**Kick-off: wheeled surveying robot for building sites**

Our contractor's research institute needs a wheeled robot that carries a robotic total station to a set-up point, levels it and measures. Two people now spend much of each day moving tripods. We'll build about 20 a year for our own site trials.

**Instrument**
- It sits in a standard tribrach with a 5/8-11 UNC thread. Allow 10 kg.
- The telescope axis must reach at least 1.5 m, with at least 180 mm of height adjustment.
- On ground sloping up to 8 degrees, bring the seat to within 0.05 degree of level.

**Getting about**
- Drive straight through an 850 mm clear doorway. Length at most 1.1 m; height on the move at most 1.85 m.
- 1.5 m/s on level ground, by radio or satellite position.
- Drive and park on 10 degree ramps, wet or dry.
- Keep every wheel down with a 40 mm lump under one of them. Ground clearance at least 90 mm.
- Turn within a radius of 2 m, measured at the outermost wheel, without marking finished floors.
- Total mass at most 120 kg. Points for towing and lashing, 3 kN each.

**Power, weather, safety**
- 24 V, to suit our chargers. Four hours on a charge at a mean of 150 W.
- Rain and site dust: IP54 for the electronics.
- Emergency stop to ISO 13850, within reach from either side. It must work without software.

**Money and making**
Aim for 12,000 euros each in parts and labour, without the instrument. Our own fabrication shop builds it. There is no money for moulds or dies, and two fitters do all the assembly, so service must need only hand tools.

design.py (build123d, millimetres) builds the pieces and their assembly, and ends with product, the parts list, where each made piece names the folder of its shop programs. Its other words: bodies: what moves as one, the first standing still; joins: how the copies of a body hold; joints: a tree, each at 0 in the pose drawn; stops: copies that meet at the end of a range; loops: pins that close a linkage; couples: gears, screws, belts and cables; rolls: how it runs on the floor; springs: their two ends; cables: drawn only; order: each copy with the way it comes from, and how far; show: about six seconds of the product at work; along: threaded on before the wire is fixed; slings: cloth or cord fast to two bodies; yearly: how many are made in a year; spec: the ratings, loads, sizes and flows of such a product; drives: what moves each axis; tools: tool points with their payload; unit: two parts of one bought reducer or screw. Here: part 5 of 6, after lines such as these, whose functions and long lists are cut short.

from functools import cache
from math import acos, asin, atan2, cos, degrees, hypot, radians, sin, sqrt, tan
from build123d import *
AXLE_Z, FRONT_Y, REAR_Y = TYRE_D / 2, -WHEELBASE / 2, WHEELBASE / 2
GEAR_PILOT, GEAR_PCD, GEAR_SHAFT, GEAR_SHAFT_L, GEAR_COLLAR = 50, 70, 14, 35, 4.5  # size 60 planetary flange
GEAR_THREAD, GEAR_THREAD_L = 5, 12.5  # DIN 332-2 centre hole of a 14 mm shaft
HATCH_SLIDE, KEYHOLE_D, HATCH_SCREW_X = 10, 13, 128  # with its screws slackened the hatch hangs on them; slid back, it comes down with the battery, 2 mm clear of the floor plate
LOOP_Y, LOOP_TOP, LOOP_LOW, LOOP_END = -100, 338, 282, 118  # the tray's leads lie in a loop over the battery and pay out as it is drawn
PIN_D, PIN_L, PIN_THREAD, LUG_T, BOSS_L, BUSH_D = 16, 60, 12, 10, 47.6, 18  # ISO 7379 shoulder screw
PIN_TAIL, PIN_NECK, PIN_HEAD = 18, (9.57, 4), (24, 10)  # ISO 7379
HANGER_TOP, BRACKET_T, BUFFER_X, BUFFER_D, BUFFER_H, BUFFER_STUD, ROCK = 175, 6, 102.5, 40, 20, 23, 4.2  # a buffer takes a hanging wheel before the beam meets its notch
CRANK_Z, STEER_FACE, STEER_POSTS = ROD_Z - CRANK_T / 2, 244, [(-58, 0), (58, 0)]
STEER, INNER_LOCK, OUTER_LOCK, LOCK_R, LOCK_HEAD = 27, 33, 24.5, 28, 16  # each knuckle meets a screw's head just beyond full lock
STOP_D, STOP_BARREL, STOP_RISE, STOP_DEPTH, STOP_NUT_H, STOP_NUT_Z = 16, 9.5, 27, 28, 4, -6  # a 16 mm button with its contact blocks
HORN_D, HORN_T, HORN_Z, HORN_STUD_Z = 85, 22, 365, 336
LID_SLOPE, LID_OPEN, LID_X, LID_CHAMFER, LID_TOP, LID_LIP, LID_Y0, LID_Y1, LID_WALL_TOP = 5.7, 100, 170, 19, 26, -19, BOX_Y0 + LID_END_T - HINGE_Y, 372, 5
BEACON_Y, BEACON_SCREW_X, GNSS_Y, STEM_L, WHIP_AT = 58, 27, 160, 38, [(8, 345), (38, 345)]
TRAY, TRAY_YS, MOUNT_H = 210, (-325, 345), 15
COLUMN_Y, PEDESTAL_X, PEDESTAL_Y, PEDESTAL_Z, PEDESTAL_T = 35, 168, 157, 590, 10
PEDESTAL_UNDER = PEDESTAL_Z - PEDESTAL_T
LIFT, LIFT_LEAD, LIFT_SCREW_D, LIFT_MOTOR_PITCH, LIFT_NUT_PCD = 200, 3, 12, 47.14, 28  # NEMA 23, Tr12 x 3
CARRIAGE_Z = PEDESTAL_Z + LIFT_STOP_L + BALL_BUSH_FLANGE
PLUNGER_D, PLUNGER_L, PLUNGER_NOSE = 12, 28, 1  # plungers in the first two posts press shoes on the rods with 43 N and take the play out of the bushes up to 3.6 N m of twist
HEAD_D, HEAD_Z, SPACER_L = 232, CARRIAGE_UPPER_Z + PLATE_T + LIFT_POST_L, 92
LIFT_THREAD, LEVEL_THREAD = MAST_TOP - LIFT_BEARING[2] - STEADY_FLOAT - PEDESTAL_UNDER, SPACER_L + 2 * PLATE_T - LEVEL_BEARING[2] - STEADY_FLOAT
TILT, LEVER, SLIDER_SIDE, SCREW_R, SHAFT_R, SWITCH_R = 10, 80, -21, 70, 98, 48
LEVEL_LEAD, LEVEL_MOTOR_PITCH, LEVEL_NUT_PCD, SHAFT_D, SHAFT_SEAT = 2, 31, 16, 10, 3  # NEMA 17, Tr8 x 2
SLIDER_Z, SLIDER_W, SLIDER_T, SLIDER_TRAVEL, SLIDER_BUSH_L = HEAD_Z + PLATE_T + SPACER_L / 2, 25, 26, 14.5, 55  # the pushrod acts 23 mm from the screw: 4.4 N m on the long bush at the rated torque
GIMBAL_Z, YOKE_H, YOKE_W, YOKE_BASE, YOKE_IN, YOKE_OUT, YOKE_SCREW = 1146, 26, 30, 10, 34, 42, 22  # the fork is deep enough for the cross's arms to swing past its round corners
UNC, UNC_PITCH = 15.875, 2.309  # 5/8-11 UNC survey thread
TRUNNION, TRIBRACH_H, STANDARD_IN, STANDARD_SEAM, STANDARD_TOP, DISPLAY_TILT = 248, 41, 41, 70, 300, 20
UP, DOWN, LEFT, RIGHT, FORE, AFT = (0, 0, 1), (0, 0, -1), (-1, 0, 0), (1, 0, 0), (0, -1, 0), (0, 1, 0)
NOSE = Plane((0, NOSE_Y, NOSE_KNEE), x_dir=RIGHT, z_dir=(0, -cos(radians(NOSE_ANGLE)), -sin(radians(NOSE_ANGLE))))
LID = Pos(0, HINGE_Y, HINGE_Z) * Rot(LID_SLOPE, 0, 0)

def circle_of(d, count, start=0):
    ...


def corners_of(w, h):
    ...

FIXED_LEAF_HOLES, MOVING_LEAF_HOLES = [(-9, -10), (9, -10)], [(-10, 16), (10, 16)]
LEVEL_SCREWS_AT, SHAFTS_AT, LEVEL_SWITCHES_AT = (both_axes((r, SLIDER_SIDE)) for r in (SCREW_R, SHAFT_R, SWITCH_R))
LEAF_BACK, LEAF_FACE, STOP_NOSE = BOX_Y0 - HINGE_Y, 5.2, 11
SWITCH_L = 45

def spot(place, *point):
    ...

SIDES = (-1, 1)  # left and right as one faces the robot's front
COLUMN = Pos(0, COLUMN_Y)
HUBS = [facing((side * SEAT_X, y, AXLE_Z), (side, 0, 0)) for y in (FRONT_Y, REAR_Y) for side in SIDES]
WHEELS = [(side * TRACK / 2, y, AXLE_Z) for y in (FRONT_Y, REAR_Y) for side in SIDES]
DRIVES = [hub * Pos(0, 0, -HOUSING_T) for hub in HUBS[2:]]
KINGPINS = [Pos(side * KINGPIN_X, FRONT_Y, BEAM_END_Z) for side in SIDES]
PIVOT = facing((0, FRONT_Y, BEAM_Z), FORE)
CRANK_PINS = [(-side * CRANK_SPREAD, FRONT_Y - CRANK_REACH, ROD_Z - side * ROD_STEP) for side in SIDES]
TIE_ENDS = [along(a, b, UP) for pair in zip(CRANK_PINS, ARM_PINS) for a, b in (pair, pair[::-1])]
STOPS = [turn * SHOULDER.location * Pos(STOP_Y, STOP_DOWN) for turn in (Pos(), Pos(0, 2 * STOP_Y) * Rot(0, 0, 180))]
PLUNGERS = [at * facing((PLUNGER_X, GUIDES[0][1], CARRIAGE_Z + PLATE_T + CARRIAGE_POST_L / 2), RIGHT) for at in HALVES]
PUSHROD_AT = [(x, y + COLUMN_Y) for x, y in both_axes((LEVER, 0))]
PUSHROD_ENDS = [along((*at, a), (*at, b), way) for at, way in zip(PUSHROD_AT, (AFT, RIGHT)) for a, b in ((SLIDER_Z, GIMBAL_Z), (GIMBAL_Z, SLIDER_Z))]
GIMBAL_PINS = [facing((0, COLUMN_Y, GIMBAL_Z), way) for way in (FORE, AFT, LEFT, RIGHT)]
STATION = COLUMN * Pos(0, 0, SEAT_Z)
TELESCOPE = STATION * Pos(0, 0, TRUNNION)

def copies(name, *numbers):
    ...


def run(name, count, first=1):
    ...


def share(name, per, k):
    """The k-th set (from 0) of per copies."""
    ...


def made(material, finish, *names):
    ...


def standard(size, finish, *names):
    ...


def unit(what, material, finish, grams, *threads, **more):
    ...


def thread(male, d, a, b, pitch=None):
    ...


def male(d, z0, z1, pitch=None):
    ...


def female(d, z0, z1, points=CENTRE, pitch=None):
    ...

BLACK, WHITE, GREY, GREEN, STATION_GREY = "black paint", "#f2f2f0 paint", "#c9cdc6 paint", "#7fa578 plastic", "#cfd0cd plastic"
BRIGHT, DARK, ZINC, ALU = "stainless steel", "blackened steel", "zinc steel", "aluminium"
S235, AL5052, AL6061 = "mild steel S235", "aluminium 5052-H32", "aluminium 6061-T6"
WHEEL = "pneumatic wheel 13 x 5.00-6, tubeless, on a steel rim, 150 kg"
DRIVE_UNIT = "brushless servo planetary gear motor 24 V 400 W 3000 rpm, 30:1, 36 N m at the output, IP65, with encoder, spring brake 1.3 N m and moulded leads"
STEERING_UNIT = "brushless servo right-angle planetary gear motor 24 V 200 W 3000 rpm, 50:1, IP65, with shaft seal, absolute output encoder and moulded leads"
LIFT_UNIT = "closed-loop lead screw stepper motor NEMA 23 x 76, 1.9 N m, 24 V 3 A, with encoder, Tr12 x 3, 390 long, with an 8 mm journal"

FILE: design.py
LEVEL_UNIT = "lead screw stepper motor NEMA 17 x 40, 0.42 N m, 24 V 1 A, Tr8 x 2, 108 long, with a 5 mm journal and a flanged brass nut"
INSTRUMENT = "robotic total station with servo motors, angle encoders and compensator, locked into its detachable 5/8-11 UNC tribrach"
GIMBAL_UNIT, PLUNGER = "flanged ball bearing F6900-2RS, 10 x 22 x 6, flange 25", "sprung pressure pin M12, 28 long, hexagon socket, 12 to 53 N"
BUFFER, HINGE = "rubber bump stop 40 x 20, M8 stud, 70 Shore A, 680 N/mm", "torque hinge 34 mm, 2 N m, with a stop at 100 degrees"
TIE_END, PUSH_END = "rod end bearing SA10 T/K, M10 male, 14 kN", "rod end bearing SA6 T/K, M6 male, 6 kN"
STOP_UNIT, RELEASE_UNIT = "emergency stop button 16 mm, 30 mm head, twist release, 2 NC", "panel key switch 22 mm, 2 positions, spring return, 1 NO + 1 NC"
CRANK_BEARING_UNIT = "sealed stainless ball bearing S6001-2RS, 12 x 28 x 8"
BEACON, ANTENNA, CAMERA = "LED flashing beacon 24 V 2 W, IP65", "multi-band GNSS survey antenna 170 mm, 5/8-11 UNC, TNC", "USB camera 5 V in an M16 barrel, IP67"
GEAR_FACE = female(5, 0, -12, circle_of(GEAR_PCD, 4, 45))

pieces = {
    **made(S235, BLACK, "Right side plate", "Left side plate", "Floor plate", "Tail floor", "Nose plate", "Tail plate", "Chin plate", "Splash wall", "Cross tube", "Tray bar", "Axle tube", "Axle flange", "Axle stay", "Front hanger", "Rear hanger",
           "Stop plate", "Steering post", "Beam tube", "Beam riser", "Kingpin block", "Pivot boss", "Knuckle plate", "Steering arm", "Knuckle lug", "Tow lug", "Nose lug", "Hanger boss"),
    **made("acetal (POM)", "black plastic", "Bumper pad", "Thrust pad", "Plunger shoe"),
    **made("PA12", "#e8d21a paint", "Stop guard"),
    **made("steel C45", ZINC, "Wheel hub", "Steering crank"),
    **made("stainless steel 303", BRIGHT, "Tie rod", "Pushrod", "Antenna stem", "Gimbal pin", "Crank journal"),
    **made("stainless steel 304", BRIGHT, "Bias spring"),
    **made("hardened shaft steel", "ground steel", "Guide rod", "Guide shaft"),
    **made(AL5052, BLACK, "Front plate", "Rear panel", "Battery hatch", "Port cover", "Side cover"),
    **made(AL5052, ALU, "Battery strap", "Drive tray", "Electronics tray", "Catch bracket", "Bulkhead", "Battery stop"),
    **made(AL5052, GREY, "Box body", "Box front", "Box back", "Lid", "Lid end", "Rear cover", "Gutter"),
    **made(AL5052, WHITE, "Chassis shell", "Column shell", "Foot ring", "Top ring"),
    **made("aluminium 6063-T6", "#e6e4dc paint", "Box rail", "Box sill"),
    **made(AL6061, "black anodised aluminium", "Bearing housing", "Motor plate", "Bellows clamp"),
    **made(AL6061, ALU, "Steering plate", "Deck", "Side bar", "Mast plate", "Carriage plate", "Spacer post", "Lift post", "Head base", "Head top", "Slider", "Pillar", "Yoke", "Pushrod lug",
           "Gimbal cross", "Tilt plate", "Carriage post", "Cable post", "Bearing spacer", "Crank bearing plate"),
    **made(AL6061, GREY, "Pedestal plate"),
    **made(AL6061, "#dcdddb paint", "Platform", "Cap"),
    **made("FR4", "green", "Vehicle board", "Levelling board"),

    **standard("TAPPING 2.9x9.5", BRIGHT, "Guard screw"),
    **standard("ISO7380 M2.5x4", BRIGHT, "Port screw with thread lock"),
    **standard("ISO7380 M3x6", BRIGHT, "Catch screw with thread lock", "Cheek screw with thread lock"),
    **standard("ISO7380 M4x6", BRIGHT, "Mount screw with thread lock", "Nose screw with thread lock", "Tail screw with thread lock"),
    **standard("ISO7380 M4x6", DARK, "Brow screw with thread lock"),
    **standard("ISO7380 M4x8", BRIGHT, "Drive screw with thread lock", "Case screw with thread lock", "Strap screw with thread lock"),
    **standard("ISO7380 M4x8", BRIGHT, "Tray screw with thread lock", "Cover screw with thread lock", "Beacon screw with thread lock", "Fixed leaf screw with thread lock"),
    **standard("ISO7380 M4x10", BRIGHT, "Drive tray screw with thread lock", "Hinge screw with thread lock"),
    **standard("ISO7380 M4x12", BRIGHT, "Tilt sensor screw"),
    **standard("ISO7380 M4x12", DARK, "Pad screw with thread lock"),
    **standard("ISO7380 M4x14", BRIGHT, "Lower clamp screw with thread lock"),
    **standard("ISO7380 M4x20", BRIGHT, "Upper clamp screw with thread lock"),
    **standard("ISO7380 M5x12", BRIGHT, "Column screw with thread lock"),
    **standard("ISO7380 M5x16", BRIGHT, "Mast screw", "Guide shaft screw"),
    **standard("ISO7380 M5x20", BRIGHT, "Pedestal edge screw with thread lock"),
    **standard("ISO7380 M6x12", BRIGHT, "Horn screw with thread lock", "Hatch screw with thread lock"),
    **standard("ISO7380 M6x20", BRIGHT, "Pedestal screw with thread lock", "Yoke screw", "Platform screw"),
    **standard("ISO7380 M8x16", BRIGHT, "Stem screw with thread lock"),
    **standard("ISO7380 M8x20", BRIGHT, "Post screw"),
    **standard("ISO7380 M8x25", BRIGHT, "Cable post screw"),
    **standard("ISO7380 M10x30", ZINC, "Arm pin with thread lock", "Crank pin with thread lock"),
    **standard("ISO10642 M6x12", ZINC, "Deck screw"),
    **standard("ISO10642 M5x20", ZINC, "Motor screw with thread lock", "Lug screw"),
    **standard("ISO4762 M3x12", ZINC, "Levelling motor screw"),
    **standard("ISO4762 M3x16", ZINC, "Board screw"),
    **standard("ISO4762 M3x30", ZINC, "Slider screw", "Magnet screw with thread lock"),
    **standard("ISO4762 M4x8", BRIGHT, "Side cover screw with thread lock"),
    **standard("ISO4762 M4x16", ZINC, "Lift nut screw"),
    **standard("ISO4762 M4x30", ZINC, "Gimbal screw with thread lock"),
    **standard("ISO4762 M5x10", ZINC, "Ball bush screw with thread lock"),
    **standard("ISO4762 M5x16", ZINC, "Steering motor screw with thread lock", "Lift motor screw"),
    **standard("ISO4762 M5x25", ZINC, "Crank screw with thread lock"),
    **standard("ISO4762 M6x16", BRIGHT, "Side bar screw with thread lock"),
    **standard("ISO4762 M6x25", ZINC, "Pushrod pin with thread lock"),
    **standard("ISO4762 M6x45", ZINC, "Box bolt"),
    **standard("ISO4762 M6x50", ZINC, "Bulkhead bolt"),
    **standard("ISO4762 M6x55", ZINC, "Pillar screw"),
    **standard("ISO4762 M6x75", BRIGHT, "Cap screw"),
    **standard("ISO4762 M8x16", ZINC, "Wheel bolt with thread lock"),
    **standard("ISO4762 M8x20", ZINC, "Knuckle screw with thread lock", "Guide rod screw"),
    **standard("ISO4762 M8x30", ZINC, "Axle screw with thread lock"),
    **standard("ISO4762 M8x65", ZINC, "Steering plate screw with thread lock"),
    **standard("ISO4762 M10x20", ZINC, "Steering stop screw with thread lock"),
    **standard("ISO2338 6x16", BRIGHT, "Clocking pin"),
    **standard("ORING 8x1.5", "black rubber", "Whip O-ring"),
    **standard("ORING 10x2", "black rubber", "Stem O-ring"),
    **standard("ORING 210x2", "black rubber", "Cap O-ring"),
    **standard("ISO4035 M6", ZINC, "Pushrod nut"),
    **standard("ISO4035 M8x1", ZINC, "Home switch nut"),
    **standard("ISO4035 M10", BRIGHT, "Tie rod nut"),
    **standard("ISO4035 M12", BRIGHT, "Pivot nut"),
    **standard("CLINCH M4", BRIGHT, "Cover clinch nut", "Hinge clinch nut", "Strap clinch nut", "Side clinch nut"),
    **standard("CLINCH M6", ZINC, "Frame clinch nut", "Floor clinch nut", "Bulkhead clinch nut"),
    **standard("BEARING 6005", "ground steel", "Wheel bearing outer ring", "Wheel bearing inner ring"),
    **standard("BEARING 608", "ground steel", "Lift bearing outer ring", "Lift bearing inner ring"),
    **standard("BEARING 625", "ground steel", "Levelling bearing outer ring", "Levelling bearing inner ring"),

    "Tyre": unit(WHEEL, "rubber NR", "#262626 rubber", 2200),
    "Rim": unit(WHEEL, "steel", BLACK, 1100),
    "Hub seal": unit("rotary shaft seal 30 x 47 x 7, type A, nbr", "rubber NBR", "black rubber", 12),
    "Hub circlip": unit("shaft circlip DIN 471 25 x 1.2, groove 23.9 x 1.3", "spring steel", DARK, 2, flexible=True),
    **{name: unit("rubber hole plug 20 mm", "rubber EPDM", "black rubber", 3) for name in ("Hub plug", "Chin plug")},
    "Key": unit("parallel key DIN 6885 A 5 x 5 x 25", "steel C45", "ground steel", 5),
    "Drive motor": unit(DRIVE_UNIT, "aluminium", BLACK, 2800, *GEAR_FACE),
    "Drive shaft": unit(DRIVE_UNIT, "alloy steel", "ground steel", 120),
    "Steering motor": unit(STEERING_UNIT, "aluminium", BLACK, 2300, *GEAR_FACE),
    "Steering shaft": unit(STEERING_UNIT, "alloy steel", "ground steel", 120, *female(GEAR_THREAD, GEAR_SHAFT_L, GEAR_SHAFT_L - GEAR_THREAD_L)),
    "Crank washer": unit("heavy washer DIN 7349 M5, 200 HV", "steel", ZINC, 2.4),
    "Crank bearing outer ring": unit(CRANK_BEARING_UNIT, "hardened stainless steel", "ground steel", 15),
    "Crank bearing inner ring": unit(CRANK_BEARING_UNIT, "hardened stainless steel", "ground steel", 7),
    "Magnet spacer": unit("aluminium round spacer 3.2 x 8 x 22", "aluminium", ALU, 2.5),
    "Steering spacer": unit("aluminium round spacer 8.4 x 20 x 35", "aluminium", ALU, 24),
    "Pivot pin": unit("shoulder screw 16 x 60, M12, ISO 7379, stainless A2-70, ground, with a thread-locking patch", "stainless steel", BRIGHT, 140, male(PIN_THREAD, -PIN_NECK[1], -PIN_TAIL)),
    "Pivot bush": unit("flanged plain bush 16 x 18 x 17, flange 24, plastic", "filled pa6 with solid lubricant", "dark grey plastic", 1.6),
    "Buffer stud": unit(BUFFER, "steel", ZINC, 29, male(8, 0, BUFFER_STUD)),
    "Buffer rubber": unit(BUFFER, "rubber NR", "black rubber", 26),
    "Tie rod end": unit(TIE_END, "zinc steel", ZINC, 37, thread(True, 10, (48, 0, 0), (19, 0, 0))),
    "Tie rod ball": unit(TIE_END, "bearing steel", "chrome", 17),
    "Tie rod shim": unit("conical rod end spacer 10 x 18 x 5", "stainless steel", BRIGHT, 4.5),
    "Crank spacer": unit("conical rod end spacer 10 x 20 x 8", "stainless steel", BRIGHT, 9),
    "Tie rod boot": unit("ribbed dust boot for a 14 mm rod", "rubber CR", "black rubber", 7),

    "Battery": unit("lithium iron phosphate battery 24 V 30 Ah with protection circuit and thermistor", "ABS", "dark blue plastic", 7200),
    "Strap pad": unit("self-adhesive EPDM foam strip 25 x 6, 160 long", "foam", "black rubber", 3),
    "End pad": unit("self-adhesive EPDM foam strip 20 x 3, 110 long", "foam", "black rubber", 1),
    "Tray stud with thread lock": unit("flat head shoulder screw DIN 923 M4 x 5", "steel", ZINC, 2.5, male(4, 0, -6)),
    "Rail spacer": unit("aluminium round spacer 6.4 x 14 x 23", "aluminium", ALU, 7.5),
    "Box lock washer": unit("wedge-locking washer pair M6, wide, 6.5 x 13.5 x 2.5", "hardened steel", ZINC, 2),
    "Side bar washer": unit("large washer ISO 7093 M6, 6.4 x 18 x 1.6", "stainless steel", BRIGHT, 2.8),
    "Cable tie": unit("cable tie 4.8 mm", "PA6", "black plastic", 1, flexible=True),
    "Servo drive": unit("servo drive 24 V 20 A, 40 A peak, CAN, with two-channel safe torque off", "aluminium", "dark grey paint", 320),
    "Brake chopper": unit("brake chopper 24 V with its resistor and a thermal switch, on at 30.5 V, 300 W for a minute", "aluminium", "dark grey paint", 350),
    "Contactor": unit("DC contactor 24 V coil, 100 A, with a mirror contact", "PA6", "black plastic", 220),
    "Fuse box": unit("fuse box with a negative bar, MIDI fuse 60 A and blade fuses 15 A, 10 A and 7.5 A", "PA6", "black plastic", 110),
    "Drive fuse box": unit("fuse box with 100 A positive and negative bars, blade fuses 30 A, 30 A, 15 A, 15 A, 7.5 A and 3 A", "PA6", "black plastic", 110),
    "Brake release switch": unit(RELEASE_UNIT, "PA6", "black plastic", 36, male(22, -2, -12, 1.5)),
    "Brake release contacts": unit(RELEASE_UNIT, "PA6", "grey plastic", 31),
    "Main switch": unit("battery main switch 100 A, 22 mm", "PA6", "red plastic", 90, male(22, 0, -14, 1.5)),
    **{name: unit("panel nut M22 x 1.5", "PA6", "black plastic", 3, *female(22, 0, 6, pitch=1.5)) for name in ("Main switch nut", "Brake release switch nut")},
    "Charge socket": unit("circular charge socket 20 mm, 2 poles, 20 A", "zinc", "chrome", 25, male(20, 0, -12, 1)),
    "Charge socket nut": unit("panel nut M20 x 1", "brass", "nickel", 6, *female(20, 0, 4, pitch=1)),
    "Emergency stop button": unit(STOP_UNIT, "PA6", "black plastic", 5, male(STOP_D, -STOP_BARREL, -0.5, 1)),
    "Stop button head": unit(STOP_UNIT, "PA6", "red plastic", 6),
    "Stop button nut": unit(STOP_UNIT, "PA6", "grey plastic", 1.5, *female(STOP_D, STOP_NUT_Z, STOP_NUT_Z + STOP_NUT_H, pitch=1)),
    "Stop button contacts": unit(STOP_UNIT, "PA6", "grey plastic", 5),
    "Stop gasket": unit("EPDM foam ring 48 x 56 x 3", "foam", "black rubber", 0.6),
    "Stop grommet": unit("conical sealing grommet for a 4 mm cable, hole 30, panel 2", "rubber EPDM", "black rubber", 5),
    "Horn": unit("disc horn 24 V 1.5 A, 85 mm", "steel", BLACK, 210, *female(6, 0, 14, [(0, HORN_STUD_Z - HORN_Z)])),
    "Board spacer": unit("aluminium round spacer 3.2 x 6 x 11", "aluminium", ALU, 0.6),
    **{f"{name} grommet": unit(f"open cable grommet, {size}", "rubber EPDM", "black rubber", grams) for name, size, grams in (
        ("Side", "hole 20, bore 15, panel 2", 2), ("Axle", "hole 50, bore 44, panel 2.5", 7), ("Wall", "hole 25, bore 18, panel 1", 3), ("Horn", "hole 10, bore 6, panel 2", 0.8))},
    "Lid grommet": unit("split sealing grommet for a 3 mm cable, hole 12, panel 1.5, IP65", "rubber EPDM", "black rubber", 1),
    "Box grommet": unit("sleeve grommet for a double wall, holes 40, bore 32, walls 25 apart", "rubber EPDM", "black rubber", 18),
    "Cable bush": unit("split sealing bush for a 5 mm cable, hole 12", "rubber EPDM", "black rubber", 1.4),
    "Ultrasonic sensor": unit("ultrasonic distance sensor M18, 12 V, IP67", "PBT", "black plastic", 25, male(18, 0, -24, 1)),
    "Ultrasonic sensor nut": unit("panel nut M18 x 1", "PA6", "black plastic", 2, *female(18, 0, 4, pitch=1)),
    "Camera": unit(CAMERA, "stainless steel", BRIGHT, 30, male(16, 0, -20, 1)),
    "Camera lens": unit(CAMERA, "glass", "#0c0e10 paint", 2),
    "Camera nut": unit("panel nut M16 x 1", "brass", "nickel", 6, *female(16, 0, 4, pitch=1)),
    "Tray mount": unit("rubber buffer mount 15 x 15 M4, two tapped holes", "rubber NR", "black rubber", 7, *female(4, 0, 6), *female(4, MOUNT_H, MOUNT_H - 6)),
    "Computer": unit("fanless computer 12 V 25 W with CAN, USB and serial ports", "aluminium", "dark grey paint", 950),
    "Satellite receiver": unit("RTK GNSS receiver, USB 5 V 2 W", "aluminium", "blue paint", 160),
    "Radio modem": unit("radio modem and remote control receiver 2.4 GHz, USB 5 V 4 W, two aerial sockets", "aluminium", BLACK, 160),
    "Converter": unit("DC-DC converter 24 V to 12 V 120 W, fused", "aluminium", ALU, 650),
    "Lift driver": unit("closed-loop stepper driver 24 V 4 A, CAN", "aluminium", BLACK, 170),
    "Inertial sensor": unit("inertial measurement unit 12 V 1 W, CAN", "aluminium", "orange paint", 140),
    # The lid's foam is semi-closed and pushes with about 3 kPa: 5 N m about the hinge, against the magnets' 12 N m, the hinges' 4 and the lid's own 2.5
    "Lid seal": unit("clip-on edge seal of soft EPDM foam for 1.5 mm sheet, 334 long", "foam", "grey rubber", 8),
    "Front seal": unit("self-adhesive soft EPDM foam strip 3 x 4, 329 long", "foam", "grey rubber", 1),
    "Lid cross seal": unit("self-adhesive soft EPDM foam strip 10 x 5, 355 long", "foam", "grey rubber", 2),
    "Back seal": unit("self-adhesive soft EPDM foam strip 10 x 5, 350 long", "foam", "grey rubber", 2),
    "Gutter seal": unit("self-adhesive soft EPDM foam strip 3 x 3, 332 long", "foam", "#c9cdc6 rubber", 1),
    "Wall seal": unit("self-adhesive soft EPDM foam strip 3 x 3, 308 long", "foam", "#c9cdc6 rubber", 1),
    "Lid magnet": unit("ferrite pot magnet 16 x 11.5 with an M3 socket, 18 N", "steel", "nickel", 7, *female(3, 0, 7)),
    "Lid strike": unit("self-adhesive strike disc 20 x 1.5", "steel", ZINC, 3.7),
    "Stem washer": unit("fender washer 8.4 x 50 x 2", "stainless steel", BRIGHT, 30),
    "Hinge fixed leaf": unit(HINGE, "zinc", "chrome", 16),
    "Hinge moving leaf": unit(HINGE, "zinc", "chrome", 38, *[thread(False, 4, (x, LEAF_BACK, z), (x, 2.5, z)) for x, z in MOVING_LEAF_HOLES]),
    "Beacon base": unit(BEACON, "ABS", "black plastic", 55, *female(4, 0, 9, [(-BEACON_SCREW_X, 0), (BEACON_SCREW_X, 0)])),
    "Beacon gasket": unit("base gasket of the beacon, 82 x 1.5", "rubber EPDM", "black rubber", 9),
    "Beacon lens": unit(BEACON, "PC", "#a3101a plastic", 30),
    "Satellite antenna base": unit(ANTENNA, "aluminium", "#2c2e2e paint", 380, *female(UNC, 0, 18, pitch=UNC_PITCH)),
    "Satellite antenna dome": unit(ANTENNA, "ASA", "#e9e9f0 plastic", 90),
    "Whip antenna": unit("whip antenna 2.4 GHz, 205 mm, IP67, with an SMA bulkhead for an O-ring", "TPE", "black plastic", 28, male(6.35, 0, -10, 0.706)),
    "Whip antenna nut": unit("SMA nut 1/4-36", "brass", "brass", 0.4, *female(6.35, 0, 2, pitch=0.706)),

    "Bellows": unit("sewn round bellows of coated fabric, 300 x 244, 60 to 480 long", "fabric", "black", 480),
    "Lift motor": unit(LIFT_UNIT, "steel", BLACK, 1200, *female(5, 0, -8, corners_of(LIFT_MOTOR_PITCH, LIFT_MOTOR_PITCH))),
    "Lift screw": unit(LIFT_UNIT, "stainless steel 304", "rolled steel", 300, male(LIFT_SCREW_D, 3, LIFT_THREAD, LIFT_LEAD)),
    "Lift nut": unit(LIFT_UNIT, "bronze", "brass", 85, *female(LIFT_SCREW_D, -8, 22, pitch=LIFT_LEAD), *female(4, 0, -8, circle_of(LIFT_NUT_PCD, 4, 45))),
    "Ball bush": unit("flanged linear ball bush LMF20UU, 20 x 32 x 42, 882 N", "bearing steel", "ground steel", 180),
    "Lift stop": unit("polyurethane buffer sleeve 20 x 32 x 6", "TPU", "orange plastic", 3.5),
    "Plunger body with thread lock": unit(PLUNGER, "mild steel", DARK, 15.4, male(PLUNGER_D, -PLUNGER_L, 0)),
    "Plunger pin": unit(PLUNGER, "hardened steel", "ground steel", 2.2),
    "Mast washer": unit("large washer ISO 7093 M5, 5.3 x 15 x 1.2", "stainless steel", BRIGHT, 1.5),
    "Home switch": unit("inductive proximity switch M8, 24 V, NPN, 4 mm range on all metals", "brass", "nickel", 14, male(8, -2, -SWITCH_L, 1)),
    "Levelling motor": unit(LEVEL_UNIT, "steel", BLACK, 275, *female(3, 0, -4.8, corners_of(LEVEL_MOTOR_PITCH, LEVEL_MOTOR_PITCH))),
    "Levelling screw": unit(LEVEL_UNIT, "stainless steel 304", "rolled steel", 42, male(8, 3, LEVEL_THREAD, LEVEL_LEAD)),
    "Levelling nut": unit(LEVEL_UNIT, "brass", "brass", 14, *female(8, -4, 11, pitch=LEVEL_LEAD), *female(3, 0, -4, circle_of(LEVEL_NUT_PCD, 2, 90))),
    "Slider bush": unit("linear ball bush 10 x 19 x 55, long, 588 N", "bearing steel", "ground steel", 62),
    "Slider stop": unit("polyurethane buffer sleeve 10 x 16 x 4", "TPU", "orange plastic", 0.6),
    "Pushrod end": unit(PUSH_END, "zinc steel", ZINC, 14, thread(True, 6, (36, 0, 0), (14, 0, 0))),
    "Pushrod ball": unit(PUSH_END, "bearing steel", "chrome", 5),
    "Pushrod spacer": unit("conical rod end spacer 6 x 14 x 4", "stainless steel", BRIGHT, 2.5),
    "Gimbal bearing outer ring": unit(GIMBAL_UNIT, "bearing steel", "ground steel", 8),
    "Gimbal bearing inner ring": unit(GIMBAL_UNIT, "bearing steel", "ground steel", 3),
    "Gimbal shim": unit("laminated shim 8 x 14 x 0.5, peels in steps of 0.025", "stainless steel", BRIGHT, 0.4),
    "Spring anchor with thread lock": unit("anchor post for an extension spring, M6, with a 3 mm eye", "stainless steel", BRIGHT, 6, male(6, 0, -7.5)),
    **{name: unit("bonded seal M6, 6.7 x 11 x 1", "stainless steel", BRIGHT, 0.4) for name in ("Cap screw seal", "Pedestal screw seal")},
    "Instrument stud seal": unit("bonded seal M16, 16.7 x 24 x 1.5", "stainless steel", BRIGHT, 2.4),
    "Tilt sensor": unit("two-axis tilt sensor 24 V, 15 degrees, 0.001 degree, CAN", "aluminium", BLACK, 90),
    "Instrument stud with thread lock": unit("hexagon bolt 5/8-11 UNC x 3/4", "stainless steel", BRIGHT, 65, male(UNC, 0, -19, UNC_PITCH)),

    "Tribrach plate": unit(INSTRUMENT, "aluminium", BLACK, 420, *female(UNC, 0, 14, pitch=UNC_PITCH)),
    "Tribrach": unit(INSTRUMENT, "aluminium", "#5f8659 paint", 380),
    "Station base": unit(INSTRUMENT, "aluminium", "#5f8659 paint", 520),
    "Alidade": unit(INSTRUMENT, "aluminium", STATION_GREY, 2000),
    "Station side cover": unit(INSTRUMENT, "PC-ABS", STATION_GREY, 350),
    "Station knob": unit(INSTRUMENT, "PC-ABS", "black plastic", 15),
    "Station handle": unit(INSTRUMENT, "PC-ABS", GREEN, 170),
    "Station grip": unit(INSTRUMENT, "TPE", "black plastic", 20),
    "Handle lock": unit(INSTRUMENT, "PC-ABS", "black plastic", 6),
    "Station display": unit(INSTRUMENT, "PC-ABS", GREEN, 260),
    "Station screen": unit(INSTRUMENT, "glass", "#0c0e10 paint", 30),
    "Station keypad": unit(INSTRUMENT, "silicone", "#dfdcd8 plastic", 20),
    "Telescope": unit(INSTRUMENT, "aluminium", STATION_GREY, 1150),
    "Objective": unit(INSTRUMENT, "aluminium", BLACK, 110),
    "Eyepiece": unit(INSTRUMENT, "aluminium", BLACK, 70),
    "Search window": unit(INSTRUMENT, "glass", "#1a2050 paint", 5),
}


def wheel_parts(k):
    return [*copies("Wheel hub", k + 1), *copies("Hub circlip", k + 1), *copies("Hub plug", k + 1), *copies("Tyre", k + 1), *copies("Rim", k + 1),
            *share("Wheel bearing inner ring", 2, k), *copies("Bearing spacer", k + 1), *share("Wheel bolt with thread lock", 4, k)]


def knuckle_parts(k):
    return [*[f"{name}-{k + 1}" for name in ("Knuckle plate", "Steering arm", "Knuckle lug", "Pivot pin", "Pivot nut", "Bearing housing", "Hub seal", "Arm pin with thread lock")],
            *share("Wheel bearing outer ring", 2, k), *share("Knuckle screw with thread lock", 4, k), f"Tie rod ball-{2 * k + 2}", f"Tie rod shim-{k + 1}"]


def pin_parts(k):
    return [f"Pushrod ball-{k}", f"Pushrod spacer-{k}", f"Pushrod pin with thread lock-{k}"]


bodies = {
    "frame": ["Floor plate-1"],
    "front left wheel": wheel_parts(0), "front right wheel": wheel_parts(1),
    "rear left wheel": [*wheel_parts(2), "Drive shaft-1", "Key-1"], "rear right wheel": [*wheel_parts(3), "Drive shaft-2", "Key-2"],
    "beam": ["Beam tube-1", "Pivot boss-1", *run("Beam riser", 2), *run("Kingpin block", 2), *run("Pivot bush", 6), *run("Steering post", 2), "Steering plate-1", *run("Steering plate screw with thread lock", 2),
             "Steering motor-1", *run("Steering motor screw with thread lock", 4), *run("Steering stop screw with thread lock", 2), "Crank bearing plate-1", "Crank bearing outer ring-1", *run("Steering spacer", 2)],
    "left knuckle": knuckle_parts(0), "right knuckle": knuckle_parts(1),
    "crank": ["Steering crank-1", "Steering shaft-1", "Key-3", "Crank journal-1", "Crank bearing inner ring-1", "Crank washer-1", "Crank screw with thread lock-1", *run("Crank pin with thread lock", 2), *copies("Tie rod ball", 1, 3), *run("Crank spacer", 2)],
    **{f"{side} tie rod": [f"Tie rod-{k + 1}", f"Tie rod boot-{k + 1}", *share("Tie rod end", 2, k), *share("Tie rod nut", 2, k)] for k, side in enumerate(("left", "right"))},
    "lid": ["Lid-1", "Lid end-1", *run("Hinge moving leaf", 2), *run("Hinge screw with thread lock", 4), "Beacon base-1", "Beacon lens-1", *run("Beacon screw with thread lock", 2), "Antenna stem-1", "Stem screw with thread lock-1", "Stem washer-1", *run("Lid strike", 2),
            "Satellite antenna base-1", "Satellite antenna dome-1", "Lid grommet-1", *run("Whip antenna", 2), *run("Whip antenna nut", 2), *run("Whip O-ring", 2), "Stem O-ring-1", "Beacon gasket-1", "Lid cross seal-1"],
    "lift screw": ["Lift screw-1", "Lift bearing inner ring-1"],
    "carriage": [*run("Carriage plate", 2), *run("Ball bush", 4), *run("Ball bush screw with thread lock", 16), "Lift nut-1", *run("Lift nut screw", 4), *run("Carriage post", 4), *run("Spacer post", 4), *run("Lift post", 4), *run("Post screw", 24),
                 "Head base-1", "Head top-1", *run("Levelling motor", 2), *run("Levelling motor screw", 8), *run("Guide shaft", 2), *run("Guide shaft screw", 2), *run("Slider stop", 4),
                 *run("Levelling bearing outer ring", 2), "Cable tie-2", *run("Home switch", 2, 2), *run("Home switch nut", 2, 2), "Pillar-1", "Yoke-1", *run("Pillar screw", 2), *run("Gimbal bearing outer ring", 2),
                 "Levelling board-1", *run("Board spacer", 4, 7), *run("Board screw", 4, 7), *run("Plunger body with thread lock", 2), *run("Plunger pin", 2), *run("Plunger shoe", 2), "Spring anchor with thread lock-1", "Bias spring-1"],
    **{f"{axis} screw": [f"Levelling screw-{k + 1}", f"Levelling bearing inner ring-{k + 1}"] for k, axis in enumerate(("roll", "pitch"))},
    **{f"{axis} slider": [f"Slider-{k + 1}", f"Slider bush-{k + 1}", f"Levelling nut-{k + 1}", *share("Slider screw", 2, k), *pin_parts(2 * k + 1)] for k, axis in enumerate(("roll", "pitch"))},
    **{f"{axis} pushrod": [f"Pushrod-{k + 1}", *share("Pushrod end", 2, k), *share("Pushrod nut", 2, k)] for k, axis in enumerate(("roll", "pitch"))},
    "cross": ["Gimbal cross-1", *[c for name in ("Gimbal pin", "Gimbal shim", "Gimbal bearing inner ring", "Gimbal screw with thread lock") for c in run(name, 4)]],
    "platform": ["Platform-1", "Tilt plate-1", "Yoke-2", *run("Gimbal bearing outer ring", 2, 3), *run("Yoke screw", 2), *run("Pushrod lug", 2), *run("Lug screw", 4), *pin_parts(2), *pin_parts(4), "Tilt sensor-1", *run("Tilt sensor screw", 2),
                 *run("Bellows clamp", 2, 3), *run("Upper clamp screw with thread lock", 6), "Cap-1", *run("Cap screw", 4), "Instrument stud with thread lock-1", "Cable bush-1", "Tribrach plate-1", "Tribrach-1", "Station base-1",
                 *run("Platform screw", 4), "Spring anchor with thread lock-2", "Cap O-ring-1", *run("Cap screw seal", 4), *run("Clocking pin", 2), "Instrument stud seal-1"],
    "alidade": ["Alidade-1", "Station knob-1", "Station handle-1", "Station grip-1", *[c for name in ("Station side cover", "Handle lock", "Station display", "Station screen", "Station keypad") for c in run(name, 2)]],

    "telescope": ["Telescope-1", "Objective-1", "Eyepiece-1", "Search window-1"],
}


def join(how, one, *others):
    return [[one, other, how] for other in others]


def pairs(how, ones, others):
    return [[a, b, how] for a, b in zip(ones, others)]


ACROSS_FRAME = ["Floor plate-1", "Tail floor-1", "Chin plate-1", "Splash wall-1", "Cross tube-1", *run("Tray bar", 2), "Front hanger-1", "Rear hanger-1", "Axle tube-1", "Nose plate-1", "Tail plate-1"]
joins = [  # steel is MAG welded, aluminium TIG welded; the column's top ring is welded from below; its foot ring is bedded in sealant
    *join("weld", "Left side plate-1", *ACROSS_FRAME, "Axle stay-1", "Stop plate-1"),
    *join("weld", "Right side plate-1", *ACROSS_FRAME, "Axle stay-2", "Stop plate-2"),
    *join("weld", "Axle tube-1", *run("Axle flange", 2), *run("Axle stay", 2), "Floor plate-1", "Tail floor-1"), *join("weld", "Tail plate-1", "Tail floor-1"),
    *[j for lug, side in zip(run("Tow lug", 2), ("Left", "Right")) for j in join("weld", lug, f"{side} side plate-1", "Axle tube-1", "Tail plate-1")], *join("weld", "Rear hanger-1", "Hanger boss-1"),
    *[j for lug, side in zip(run("Nose lug", 2), ("Left", "Right")) for j in join("weld", lug, f"{side} side plate-1", "Nose plate-1")],
    *join("weld", "Floor plate-1", "Splash wall-1"), *[j for plate in run("Stop plate", 2) for j in join("weld", plate, "Front hanger-1", "Rear hanger-1")],
    *join("weld", "Beam tube-1", "Pivot boss-1", *run("Beam riser", 2), *run("Steering post", 2)), *pairs("weld", run("Beam riser", 2), run("Kingpin block", 2)),
    *pairs("weld", 2 * run("Knuckle plate", 2), run("Steering arm", 2) + run("Knuckle lug", 2)),
    *join("weld", "Box sill-1", *run("Box rail", 2)), *join("weld", "Box body-1", "Box front-1", "Box back-1", *run("Gutter", 2)), *join("weld", "Lid-1", "Lid end-1"),
    *join("weld", "Column shell-1", "Foot ring-1", "Top ring-1"),
    *pairs("press", 6 * ["Left side plate-1", "Right side plate-1"], run("Frame clinch nut", 12)), *join("press", "Box body-1", *run("Cover clinch nut", 4)), *join("press", "Box front-1", *run("Hinge clinch nut", 4)),
    *pairs("press", copies("Bulkhead", 1, 1, 2, 2), run("Bulkhead clinch nut", 4)), *join("press", "Floor plate-1", *run("Floor clinch nut", 6)),
    *pairs("press", copies("Battery strap", 1, 1, 2, 2), run("Strap clinch nut", 4)), *join("press", "Chin plate-1", "Chin plug-1"),
    *pairs("press", 4 * ["Left side plate-1"] + 4 * ["Right side plate-1"], run("Side clinch nut", 8)), *pairs("glue", run("Battery stop", 2), run("End pad", 2)),
    *join("glue", "Box front-1", "Front seal-1"), *join("glue", "Lid-1", "Lid cross seal-1", *run("Lid strike", 2)),
    *join("glue", "Rear cover-1", *run("Back seal", 2)), *join("glue", "Pedestal plate-1", *run("Wall seal", 2), *run("Gutter seal", 2)), *pairs("press", 2 * ["Front hanger-1"] + 2 * ["Rear hanger-1"], run("Thrust pad", 4)),
    *pairs("tie", ["Cable post-1", "Lift post-3"], run("Cable tie", 2)),
    *[j for k in range(4) for j in join("press", f"Bearing housing-{k + 1}", *share("Wheel bearing outer ring", 2, k), f"Hub seal-{k + 1}")],
    *[j for k in range(4) for j in join("press", f"Wheel hub-{k + 1}", *share("Wheel bearing inner ring", 2, k), f"Hub plug-{k + 1}")],
    *pairs("press", [*copies("Kingpin block", 1, 1, 2, 2), *copies("Pivot boss", 1, 1)], run("Pivot bush", 6)),
    *pairs("press", run("Tie rod", 2), run("Tie rod boot", 2)),
    *join("clamp", "Box body-1", *run("Lid seal", 2)), *join("press", "Cap-1", "Cable bush-1"), *pairs("glue", run("Battery strap", 2), run("Strap pad", 2)),
    *pairs("press", 2 * run("Guide rod", 2) + 2 * run("Guide shaft", 2), run("Lift stop", 4) + run("Slider stop", 4)),
    *join("glue", "Mast plate-1", "Lift bearing outer ring-1"), *join("glue", "Head top-1", *run("Levelling bearing outer ring", 2)), *pairs("glue", run("Slider", 2), run("Slider bush", 2)),  # retaining compound
    *join("press", "Crank journal-1", "Crank bearing inner ring-1"),
    *pairs("press", copies("Yoke", 1, 1, 2, 2), run("Gimbal bearing outer ring", 4)), *pairs("press", run("Gimbal pin", 4), run("Gimbal bearing inner ring", 4)),
    *join("press", "Cap-1", *run("Clocking pin", 2)),
]


def joint(name, kind, on, moves, at, axis, span=None, **more):
    return {"name": name, "type": kind, "on": on, "moves": moves, "at": list(at), "axis": list(axis), **({"range": span} if span else {}), **more}


WHEEL_NAMES = ["front left wheel", "front right wheel", "rear left wheel", "rear right wheel"]
GIMBAL = (0, COLUMN_Y, GIMBAL_Z)
joints = [
    joint("rocking beam", "hinge", "frame", "beam", PIVOT.position, AFT, [-ROCK, ROCK], holds_by="load"),  # a level floor holds it level; it swings on rough ground
    joint("steering", "hinge", "beam", "crank", (0, FRONT_Y, CRANK_Z), UP, [-STEER, STEER]),
    *[joint(f"{side} kingpin", "hinge", "beam", f"{side} knuckle", at.position, UP) for side, at in zip(("left", "right"), KINGPINS)],
    *[joint(f"{side} tie rod", "ball", "crank", f"{side} tie rod", at, UP) for side, at in zip(("left", "right"), CRANK_PINS)],
    *[joint(name, "hinge", on, name, at, RIGHT) for name, on, at in zip(WHEEL_NAMES, ("left knuckle", "right knuckle", "frame", "frame"), WHEELS)],
    joint("lid", "hinge", "frame", "lid", LID.position, RIGHT, [0, LID_OPEN], holds_by=["Hinge fixed leaf-1", "Hinge moving leaf-1"]),  # both hinges hold it, and the magnets keep it shut
    joint("lift", "slide", "frame", "carriage", (0, COLUMN_Y, CARRIAGE_Z), UP, [0, LIFT]),
    joint("lift screw", "hinge", "frame", "lift screw", (0, COLUMN_Y, PEDESTAL_UNDER), UP),
    joint("head roll", "hinge", "carriage", "cross", GIMBAL, AFT, [-TILT, TILT]),
    joint("head pitch", "hinge", "cross", "platform", GIMBAL, RIGHT, [-TILT, TILT]),
    *[j for axis, at, pin, way in zip(("roll", "pitch"), LEVEL_SCREWS_AT, PUSHROD_AT, (AFT, RIGHT)) for j in (
        joint(f"{axis} slider", "slide", "carriage", f"{axis} slider", spot(COLUMN, *at, SLIDER_Z), UP, [-SLIDER_TRAVEL, SLIDER_TRAVEL]),
        joint(f"{axis} screw", "hinge", "carriage", f"{axis} screw", spot(COLUMN, *at, HEAD_Z), UP),
        joint(f"{axis} pushrod", "ball", f"{axis} slider", f"{axis} pushrod", (*pin, SLIDER_Z), way))],
    joint("azimuth", "hinge", "platform", "alidade", spot(STATION, 0, 0, TRIBRACH_H + 20), UP),
    joint("telescope", "hinge", "alidade", "telescope", TELESCOPE.position, RIGHT),
]


def put(way, travel, *names, **more):
    return {"put": [n for item in names for n in ([item] if isinstance(item, str) else item)], "from": [round(v, 4) for v in way], "travel": travel, **more}


def follow(path, name):
    return {"put": [name], "path": [[round(v, 3) for v in move] for move in path]}


def first(*names):
    return {"put": [n for item in names for n in ([item] if isinstance(item, str) else item)]}


def group(name, *steps):
    return {"group": name, "steps": list(steps)}


def out_of(place, sign=1):
    return tuple(sign * place.z_axis.direction)


def hub_steps(k):
    out, back, n = out_of(HUBS[k]), out_of(HUBS[k], -1), k + 1
    return group(f"hub {n}", first(f"Bearing housing-{n}"), put(back, 20, f"Wheel bearing outer ring-{2 * n - 1}", f"Wheel bearing inner ring-{2 * n - 1}"),
                 put(out, 45, f"Bearing spacer-{n}"), put(out, 25, f"Wheel bearing outer ring-{2 * n}", f"Wheel bearing inner ring-{2 * n}"), put(out, 10, f"Hub seal-{n}"), put(out, 65, f"Wheel hub-{n}"),
                 put(back, 8, f"Hub circlip-{n}"), put(out, 10, f"Hub plug-{n}"))


def drive_steps(k):
    out, n = out_of(DRIVES[k]), k + 1
    return [group(f"drive {n}", first(f"Drive motor-{n}", f"Drive shaft-{n}"), put(AFT, 8, f"Key-{n}"), put(out, 40, f"Motor plate-{n}"), put(out, 25, share("Motor screw with thread lock", 4, k))),
            put(out, 230, f"@drive {n}"), hub_steps(k + 2), put(out, 40, f"@hub {n + 2}"), put(out, 35, share("Axle screw with thread lock", 4, k))]


def knuckle_steps(k):
    out, back, n = out_of(HUBS[k]), out_of(HUBS[k], -1), k + 1
    return [group(f"knuckle {n}", first(f"Knuckle plate-{n}"), put(back, 20, f"Steering arm-{n}"), put(back, 20, f"Knuckle lug-{n}")), put(out, 50, f"@knuckle {n}"),
            put(UP, 85, f"Pivot pin-{n}"), put(DOWN, 12, f"Pivot nut-{n}"), hub_steps(k), put(out, 10, f"@hub {n}"), put(out, 25, share("Knuckle screw with thread lock", 4, k))]


def rod_steps(rod, ends, k, *extra):
    """A link with a rod end and a lock nut at each end."""
    steps = [first(f"{rod}-{k + 1}"), *extra]
    for n in (2 * k + 1, 2 * k + 2):
        way = tuple(ends[n - 1].x_axis.direction)
        steps += [group(f"{rod} end {n}", first(f"{rod} end-{n}", f"{rod} ball-{n}"), put(way, 28, f"{rod} nut-{n}")), put([-v for v in way], 24, f"@{rod} end {n}")]
    return group(f"{rod} {k + 1}", *steps)


def stop_steps(k):
    out, back, n = out_of(STOPS[k]), out_of(STOPS[k], -1), k + 1
    return [put(back, 10, f"Stop grommet-{n}"),
            group(f"stop {n}", first(f"Stop guard-{n}"), put(out, 45, f"Emergency stop button-{n}", f"Stop button head-{n}"), put(back, 20, f"Stop button nut-{n}"), put(back, 15, f"Stop button contacts-{n}"), put(back, 10, f"Stop gasket-{n}")),
            put(out, 25, f"@stop {n}"), put(back, 12, share("Guard screw", 3, k))]


def catch_steps(k):
    n = k + 1
    return [group(f"catch {n}", first(f"Catch bracket-{n}"), put(LID_UP, 10, f"Magnet spacer-{n}"), put(LID_UP, 10, f"Lid magnet-{n}"), put(LID_DOWN, 35, f"Magnet screw with thread lock-{n}")),
            follow([(0, -20, 0), (-60 * SIDES[k], -50, 0), (0, 0, 100)], f"@catch {n}"), *[follow([(0, -10, 0), (-60 * SIDES[k], -80, 0), (0, 0, 100)], screw) for screw in share("Catch screw with thread lock", 2, k)]]


def bulkhead_steps(k):
    """It is lowered between the gutters and slid outward, its foot under one of them."""
    n = k + 1
    return [group(f"bulkhead {n}", first(f"Bulkhead-{n}"), put(DOWN, 10, share("Bulkhead clinch nut", 2, k))), follow([(0, 0, 5), (0, -45 * SIDES[k], 0), (0, 0, 200)], f"@bulkhead {n}")]


def strap_steps(k):
    n = k + 1
    return [group(f"strap {n}", first(f"Battery strap-{n}"), put(UP, 10, share("Strap clinch nut", 2, k)), put(DOWN, 140, f"Strap pad-{n}")), put(UP, 140, f"@strap {n}")]


def tray_steps(k, *cases):
    return group(f"tray {k + 1}", first(f"Electronics tray-{k + 1}"), put(UP, 10, *cases), put(UP, 10, share("Case screw with thread lock", 8, k)))


def slider_steps(k):
    n = k + 1
    return [put(DOWN, 115, f"Levelling motor-{n}", f"Levelling screw-{n}", f"Levelling nut-{n}"), put(UP, 15, share("Levelling motor screw", 4, k)),
            put(UP, 10, f"Guide shaft-{n}"), put(DOWN, 20, f"Guide shaft screw-{n}"), put(UP, 105, f"Slider stop-{n}"),
            group(f"slider {n}", first(f"Slider-{n}"), put(UP, 45, f"Slider bush-{n}")), put(UP, 90, f"@slider {n}"), put(UP, 35, share("Slider screw", 2, k)), put(UP, 30, f"Slider stop-{n + 2}")]


def gimbal_steps(k):
    """The bearing is pressed onto its pin, and both go through the yoke's eye into the cross."""
    out, back, n = out_of(GIMBAL_PINS[k]), out_of(GIMBAL_PINS[k], -1), k + 1
    return [group(f"trunnion {n}", first(f"Gimbal pin-{n}"), put(back, 16, f"Gimbal bearing outer ring-{n}", f"Gimbal bearing inner ring-{n}"), put(back, 10, f"Gimbal shim-{n}")),
            put(out, 18, f"@trunnion {n}"), put(out, 32, f"Gimbal screw with thread lock-{n}")]


def pushrod_steps(k):
    """The rod drops through the tilt plate and the head's top."""
    way, n = (AFT, RIGHT)[k], k + 1
    return [rod_steps("Pushrod", PUSHROD_ENDS, k), put(UP, 165, f"@Pushrod {n}"), put((RIGHT, AFT)[k], 45, share("Pushrod spacer", 2, k)), put(way, 30, share("Pushrod pin with thread lock", 2, k))]


NOSE_OUT, LID_UP, LID_DOWN, LID_BACK = tuple(NOSE.z_dir), out_of(LID), out_of(LID, -1), tuple(LID.y_axis.direction)
order = [
    first("Right side plate-1"), put(DOWN, 10, run("Frame clinch nut", 12)[1::2]), put(LEFT, 10, run("Side clinch nut", 4, 5)), put(LEFT, 20, "Stop plate-2"), group("floor", first("Floor plate-1"), put(UP, 10, run("Floor clinch nut", 6))), put(LEFT, 20, "@floor"),
    put(LEFT, 20, "Cross tube-1", "Splash wall-1", run("Tray bar", 2)), put(LEFT, 20, "Front hanger-1", "Rear hanger-1"), put(AFT, 10, "Hanger boss-1"), put(LEFT, 20, "Chin plate-1", "Tail floor-1"),
    group("left side", first("Left side plate-1"), put(DOWN, 10, run("Frame clinch nut", 12)[::2]), put(RIGHT, 10, run("Side clinch nut", 4)), put(RIGHT, 20, "Stop plate-1")), put(LEFT, 60, "@left side"), put(DOWN, 80, "Axle tube-1"), put(LEFT, 20, "Axle flange-1"), put(RIGHT, 20, "Axle flange-2"),
    put(UP, 20, run("Axle stay", 2)), put(FORE, 40, "Nose plate-1"), put(AFT, 20, "Tail plate-1"), put(AFT, 80, run("Tow lug", 2)), put(LEFT, 20, "Nose lug-1"), put(RIGHT, 20, "Nose lug-2"),
    put(LEFT, 10, "Side grommet-1"), put(RIGHT, 10, "Side grommet-2"), put(AFT, 10, "Wall grommet-1"), follow([(0, -5, 0), (0, -20, 20), (0, 0, 200)], "Axle grommet-1"),
    put(DOWN, 25, "Buffer stud-1", "Buffer rubber-1"), put(DOWN, 25, "Buffer stud-2", "Buffer rubber-2"), put(AFT, 8, run("Thrust pad", 2)), put(FORE, 8, run("Thrust pad", 2, 3)),
    *drive_steps(0), *drive_steps(1),
    group("beam", first("Beam tube-1"), put(FORE, 50, "Pivot boss-1"), put(LEFT, 20, "Beam riser-1"), put(RIGHT, 20, "Beam riser-2"), put(LEFT, 20, "Kingpin block-1"), put(RIGHT, 20, "Kingpin block-2"), put(UP, 45, run("Steering post", 2)),
          put(UP, 20, copies("Pivot bush", 1, 3)), put(DOWN, 20, copies("Pivot bush", 2, 4)), put(FORE, 20, "Pivot bush-5"), put(AFT, 20, "Pivot bush-6"), put(DOWN, 25, run("Steering stop screw with thread lock", 2))),
    put(DOWN, 160, "@beam"), put(FORE, 85, "Pivot pin-3"),
    group("steering", first("Steering motor-1", "Steering shaft-1"), put(FORE, 8, "Key-3"), put(DOWN, 40, "Steering plate-1"), put(DOWN, 20, run("Steering motor screw with thread lock", 4)),
          put(DOWN, 35, "Steering crank-1"), group("crank journal", first("Crank journal-1"), put(DOWN, 10, "Crank bearing outer ring-1", "Crank bearing inner ring-1")), put(DOWN, 5, "@crank journal"),
          put(DOWN, 5, "Crank washer-1"), put(DOWN, 35, "Crank screw with thread lock-1")),
    put(UP, 170, "Crank bearing plate-1"), put(UP, 160, run("Steering spacer", 2)), put(UP, 175, "@steering"), put(UP, 65, run("Steering plate screw with thread lock", 2)),
    rod_steps("Tie rod", TIE_ENDS, 0, put(tuple(TIE_ENDS[0].x_axis.direction), 95, "Tie rod boot-1")), put(LEFT, 220, "@Tie rod 1"),
    rod_steps("Tie rod", TIE_ENDS, 1, put(tuple(TIE_ENDS[2].x_axis.direction), 95, "Tie rod boot-2")), put(RIGHT, 220, "@Tie rod 2"),
    *knuckle_steps(0), *knuckle_steps(1), put(FORE, 25, run("Tie rod shim", 2), run("Crank spacer", 2)),
    put(UP, 35, "Crank pin with thread lock-1"), put(DOWN, 70, "Crank pin with thread lock-2"), put(DOWN, 12, "Chin plug-1"), put(UP, 35, run("Arm pin with thread lock", 2)),
    *[step for k, way in enumerate((LEFT, RIGHT)) for step in (put(way, 10, f"Side cover-{k + 1}"), put(way, 12, share("Side cover screw with thread lock", 4, k)))],
    group("battery", first("Battery hatch-1"), put(UP, 10, run("Battery stop", 2)), put(AFT, 10, "End pad-1"), put(FORE, 10, "End pad-2"), put(UP, 30, "Battery-1"), *strap_steps(0), *strap_steps(1), put(DOWN, 10, run("Strap screw with thread lock", 4))),
    put(DOWN, 15, run("Hatch screw with thread lock", 4)), follow([(0, HATCH_SLIDE, 0), (0, 0, -125)], "@battery"), put(DOWN, 15, run("Hatch screw with thread lock", 2, 5)),
    group("drive tray", first("Drive tray-1"), put(UP, 10, run("Servo drive", 3), "Brake chopper-1", "Contactor-1", "Fuse box-1", "Drive fuse box-1"), put(UP, 10, run("Drive screw with thread lock", 14)), put(UP, 10, run("Board spacer", 6)),
          put(UP, 10, "Vehicle board-1"), put(UP, 20, run("Board screw", 6))),
    put(UP, 10, run("Tray stud with thread lock", 2)), follow([(0, 25, 0), (0, 0, 3), (0, 305, 0)], "@drive tray"), put(UP, 12, run("Drive tray screw with thread lock", 2)),
    group("front plate", first("Front plate-1"), put(FORE, 10, "Horn grommet-1"), put(FORE, 10, "Horn-1"), put(AFT, 15, "Horn screw with thread lock-1"),
          put(FORE, 10, "Port cover-1"), put(FORE, 10, run("Port screw with thread lock", 4))), put(FORE, 40, "@front plate"),
    put(NOSE_OUT, 12, run("Nose screw with thread lock", 5)), put(FORE, 12, run("Brow screw with thread lock", 4), run("Cheek screw with thread lock", 2)), put(NOSE_OUT, 10, run("Bumper pad", 2)), put(NOSE_OUT, 18, run("Pad screw with thread lock", 4)),
    group("rear panel", first("Rear panel-1"), put(AFT, 50, "Main switch-1", "Charge socket-1", "Brake release switch-1"), put(FORE, 50, "Main switch nut-1", "Charge socket nut-1", "Brake release switch nut-1"),
          put(FORE, 10, "Brake release contacts-1")),
    put(AFT, 50, "@rear panel"), put(AFT, 12, run("Tail screw with thread lock", 6)),
    *[step for k in range(4) for step in (put(out_of(HUBS[k]), 110, f"Tyre-{k + 1}", f"Rim-{k + 1}"), put(out_of(HUBS[k]), 20, share("Wheel bolt with thread lock", 4, k)))],
    put(UP, 20, "Deck-1"), put(UP, 15, run("Deck screw", 4)),
    group("shell", first("Chassis shell-1"), *stop_steps(0), *stop_steps(1)), put(UP, 90, "@shell"),
    group("rails", first("Box sill-1"), put(AFT, 20, run("Box rail", 2))), put(UP, 50, "@rails"), put(UP, 30, run("Rail spacer", 8)),
    group("box", first("Box body-1"), put(FORE, 20, "Box front-1"), put(AFT, 20, "Box back-1"), put(UP, 35, run("Gutter", 2)), put(AFT, 10, run("Hinge clinch nut", 4)), put(RIGHT, 10, run("Cover clinch nut", 2)), put(LEFT, 10, run("Cover clinch nut", 2, 3)),
          put(UP, 10, run("Tray mount", 8)), put(DOWN, 10, run("Mount screw with thread lock", 8)),
          put(FORE, 30, run("Ultrasonic sensor", 2)), put(FORE, 30, "Camera-1", "Camera lens-1"), put(AFT, 28, run("Ultrasonic sensor nut", 2), "Camera nut-1"), put(LID_UP, 12, run("Lid seal", 2)), put(UP, 10, "Front seal-1")),
    put(UP, 40, "@box"), put(UP, 35, "Box grommet-1"),
    *bulkhead_steps(0), *bulkhead_steps(1), put(UP, 10, run("Box lock washer", 4)), put(UP, 55, run("Box bolt", 4)),
    *[follow([(0, 0, 55), (0, 30 * SIDES[k // 2], 0), (0, 0, 160)], name) for k in range(4) for name in (f"Box lock washer-{k + 5}", f"Bulkhead bolt-{k + 1}")], *catch_steps(0), *catch_steps(1),
    put(UP, 30, run("Side bar", 2)), *[put(way, 20, share(name, 2, k)) for k, way in enumerate((RIGHT, LEFT)) for name in ("Side bar washer", "Side bar screw with thread lock")],
    tray_steps(0, "Computer-1", "Satellite receiver-1", "Radio modem-1"), put(UP, 180, "@tray 1"), tray_steps(1, "Converter-1", "Lift driver-1", "Inertial sensor-1"), put(UP, 180, "@tray 2"),
    put(UP, 12, run("Tray screw with thread lock", 8)), group("rear cover", first("Rear cover-1"), put(DOWN, 50, run("Back seal", 2))), put(UP, 55, "@rear cover"),
    put(LEFT, 12, run("Cover screw with thread lock", 2)), put(RIGHT, 12, run("Cover screw with thread lock", 2, 3)),
    group("lid", first("Lid-1"), put(FORE, 20, "Lid end-1"), put(FORE, 10, "Hinge fixed leaf-1", "Hinge moving leaf-1"), put(FORE, 10, "Hinge fixed leaf-2", "Hinge moving leaf-2"), put(LID_BACK, 10, run("Hinge screw with thread lock", 4)),
          put(LID_DOWN, 50, "Lid cross seal-1"), put(LID_UP, 10, "Beacon gasket-1", "Stem O-ring-1", run("Whip O-ring", 2)),
          put(LID_UP, 10, "Beacon base-1", "Beacon lens-1"), put(LID_DOWN, 12, run("Beacon screw with thread lock", 2)), put(LID_UP, 10, "Antenna stem-1", "Lid grommet-1"), put(LID_DOWN, 10, "Stem washer-1", run("Lid strike", 2)), put(LID_DOWN, 20, "Stem screw with thread lock-1"),
          put(LID_UP, 20, "Satellite antenna base-1", "Satellite antenna dome-1"), put(LID_UP, 15, run("Whip antenna", 2)), put(LID_DOWN, 12, run("Whip antenna nut", 2))),
    put(UP, 60, "@lid"), put(FORE, 20, run("Fixed leaf screw with thread lock", 4)),
    group("lift", first("Pedestal plate-1"), put(DOWN, 10, run("Wall seal", 2)), put(DOWN, 10, run("Gutter seal", 2)), put(DOWN, 395, "Lift motor-1", "Lift screw-1", "Lift nut-1"), put(UP, 20, run("Lift motor screw", 4)), put(UP, 10, run("Guide rod", 2)),
          put(DOWN, 30, run("Guide rod screw", 2)), put(UP, 385, run("Lift stop", 2)), put(UP, 20, "Home switch-1"), put(UP, 35, "Home switch nut-1"),
          group("lower carriage", first("Carriage plate-1"), put(DOWN, 40, run("Ball bush", 2)), put(DOWN, 18, run("Ball bush screw with thread lock", 8)), put(UP, 10, run("Carriage post", 4)), put(DOWN, 25, run("Post screw", 4)),
                *[put(out_of(at), 12, f"Plunger shoe-{k + 1}") for k, at in enumerate(PLUNGERS)]),
          put(UP, 380, "@lower carriage"), put(UP, 20, run("Lift nut screw", 4)),
          group("upper carriage", first("Carriage plate-2"), put(UP, 40, run("Ball bush", 2, 3)), put(UP, 18, run("Ball bush screw with thread lock", 8, 9)), put(UP, 10, run("Lift post", 4)), put(DOWN, 25, run("Post screw", 4, 9))),
          put(UP, 280, "@upper carriage"), put(UP, 25, run("Post screw", 4, 5)), put(UP, 40, run("Lift stop", 2, 3)),
          *[put(out_of(at, -1), 48, f"Plunger body with thread lock-{k + 1}", f"Plunger pin-{k + 1}") for k, at in enumerate(PLUNGERS)], put(UP, 260, "Cable post-1"), put(DOWN, 30, "Cable post screw-1"), *[{"put": [name], "in_place": "tied"} for name in run("Cable tie", 2)]),
    put(UP, 110, "@lift"), put(UP, 10, run("Pedestal screw seal", 4)), put(UP, 25, run("Pedestal screw with thread lock", 4), run("Pedestal edge screw with thread lock", 2)),
    group("column", first("Column shell-1"), put(DOWN, 10, "Foot ring-1"), put(UP, 12, "Top ring-1")), put(UP, 395, "@column"), put(UP, 15, run("Column screw with thread lock", 6)),
    group("mast plate", first("Mast plate-1"), put(UP, 10, "Lift bearing outer ring-1", "Lift bearing inner ring-1")), put(UP, 25, "@mast plate"), put(UP, 10, run("Mast washer", 6)), put(UP, 20, run("Mast screw", 6)),
    group("head base", first("Head base-1"), put(UP, 10, run("Spacer post", 4)), put(DOWN, 25, run("Post screw", 4, 17)), put(UP, 10, "Spring anchor with thread lock-1"), *slider_steps(0), *slider_steps(1)),
    put(UP, 50, "@head base"), put(UP, 25, run("Post screw", 4, 13)),
    group("head top", first("Head top-1"), *[put(UP, 10, f"Levelling bearing outer ring-{n}", f"Levelling bearing inner ring-{n}") for n in (1, 2)],
          put(UP, 30, run("Home switch", 2, 2)), put(UP, 25, run("Home switch nut", 2, 2)), put(UP, 10, "Pillar-1"),
          group("gimbal", first("Yoke-1"), put(UP, 30, "Gimbal cross-1"), *gimbal_steps(0), *gimbal_steps(1)), put(UP, 10, "@gimbal"), put(DOWN, 60, run("Pillar screw", 2))),
    put(UP, 30, "@head top"), put(UP, 25, run("Post screw", 4, 21)),
    put(UP, 10, run("Board spacer", 4, 7)), follow([(0, 0, 2), (-70, -70, 0)], "Levelling board-1"), put(UP, 20, run("Board screw", 4, 7)),
    group("tilt plate", first("Tilt plate-1"), put(DOWN, 10, "Yoke-2", run("Pushrod lug", 2), "Tilt sensor-1", "Spring anchor with thread lock-2"), put(UP, 25, run("Yoke screw", 2), run("Lug screw", 4)), put(DOWN, 15, run("Tilt sensor screw", 2))),
    put(UP, 130, "Bias spring-1"), put(UP, 50, "@tilt plate"), *gimbal_steps(2), *gimbal_steps(3), *pushrod_steps(0), *pushrod_steps(1),
    put(UP, 215, "Bellows-1"), put(RIGHT, 160, "Bellows clamp-1"), put(LEFT, 160, "Bellows clamp-2"), *[put(DOWN, 20, name) for name in run("Lower clamp screw with thread lock", 6)],
    put(UP, 20, "Platform-1"), put(UP, 25, run("Platform screw", 4)), put(RIGHT, 160, "Bellows clamp-3"), put(LEFT, 160, "Bellows clamp-4"), put(UP, 25, run("Upper clamp screw with thread lock", 6)),
    group("cap", first("Cap-1"), put(UP, 10, run("Clocking pin", 2)), put(UP, 14, "Cable bush-1"), put(UP, 20, "Tribrach plate-1", "Tribrach-1"),
          put(DOWN, 60, "Instrument stud seal-1"), put(DOWN, 70, "Instrument stud with thread lock-1"), put(DOWN, 5, "Cap O-ring-1")),
    put(UP, 20, "@cap"), put(UP, 10, run("Cap screw seal", 4)), put(UP, 80, run("Cap screw", 4)), put(UP, 20, "Station base-1", bodies["alidade"], bodies["telescope"]),
]


def lay(body, radius, *corners):
    """Points along a run that is tied to one body; its corners are rounded."""
    spots = [Vector(*p) for p in corners]
    legs = [b - a for a, b in zip(spots, spots[1:])]
    backs = [0, *[radius * tan(radians(a.get_angle(b) / 2)) for a, b in zip(legs, legs[1:])], 0]
    points = [(spots[0], legs[0])]
    for k, leg in enumerate(legs):
        fit = min(1, leg.length / (backs[k] + backs[k + 1] or 1))
        for point in (spots[k] + leg.normalized() * backs[k] * fit, spots[k + 1] - leg.normalized() * backs[k + 1] * fit):
            if (point - points[-1][0]).length > 1:
                points.append((point, leg))
    return [[body, [round(v, 2) for v in point], [round(v, 3) for v in leg.normalized()]] for point, leg in points]


def cable(d, *runs, finish="black rubber"):
    """Each run is a body and its corners; between two runs the cable hangs free."""
    return {"d": d, "finish": finish, "through": [point for body, *corners in runs for point in lay(body, 4 * d, *corners)]}


def fixed(d, *corners, **more):
    return cable(d, ("frame", *corners), **more)


def twin(*corners):
    """A red and a black silicone core of 6 mm2, side by side."""
    spots = [Vector(*p) for p in corners]
    ends = [(end, (inner - end).normalized()) for end, inner in ((spots[0], spots[1]), (spots[-1], spots[-2]))]
    cores = []
    for shift, finish in ((Vector(2, 2, 2), RED), (Vector(-2, -2, -2), "black rubber")):
        start, stop = (end + shift - way * way.dot(shift) for end, way in ends)
        cores.append(fixed(CORE_D, start, *[p + shift for p in spots[1:-1]], stop, finish=finish))
    return cores


def level(point, z):
    return (*point[:2], z)


def beside(point, x, y):
    return (point[0] + x, point[1] + y, point[2])


def arch(a, z, *through):
    """Up from a, level at z through the points, and down to the last one."""
    return [a, *[level(p, z) for p in (a, *through)], through[-1]]


def looped(plug, lane):
    """From a plug on the drive tray forward in its lane, and back under itself to where it is tied."""
    return [plug, level(plug, LOOP_TOP), (lane, 85, LOOP_TOP), (lane, LOOP_Y, LOOP_TOP), (lane, LOOP_Y, LOOP_LOW)]


def tied(lane, y=LOOP_END):
    return lane, y, LOOP_LOW


def from_panel(terminal, reach, plug):
    """A bight lets the rear panel be laid aside with its leads on."""
    bight = beside(terminal, 0, -reach)
    return [terminal, bight, (plug[0], *bight[1:]), level(plug, terminal[2]), plug]
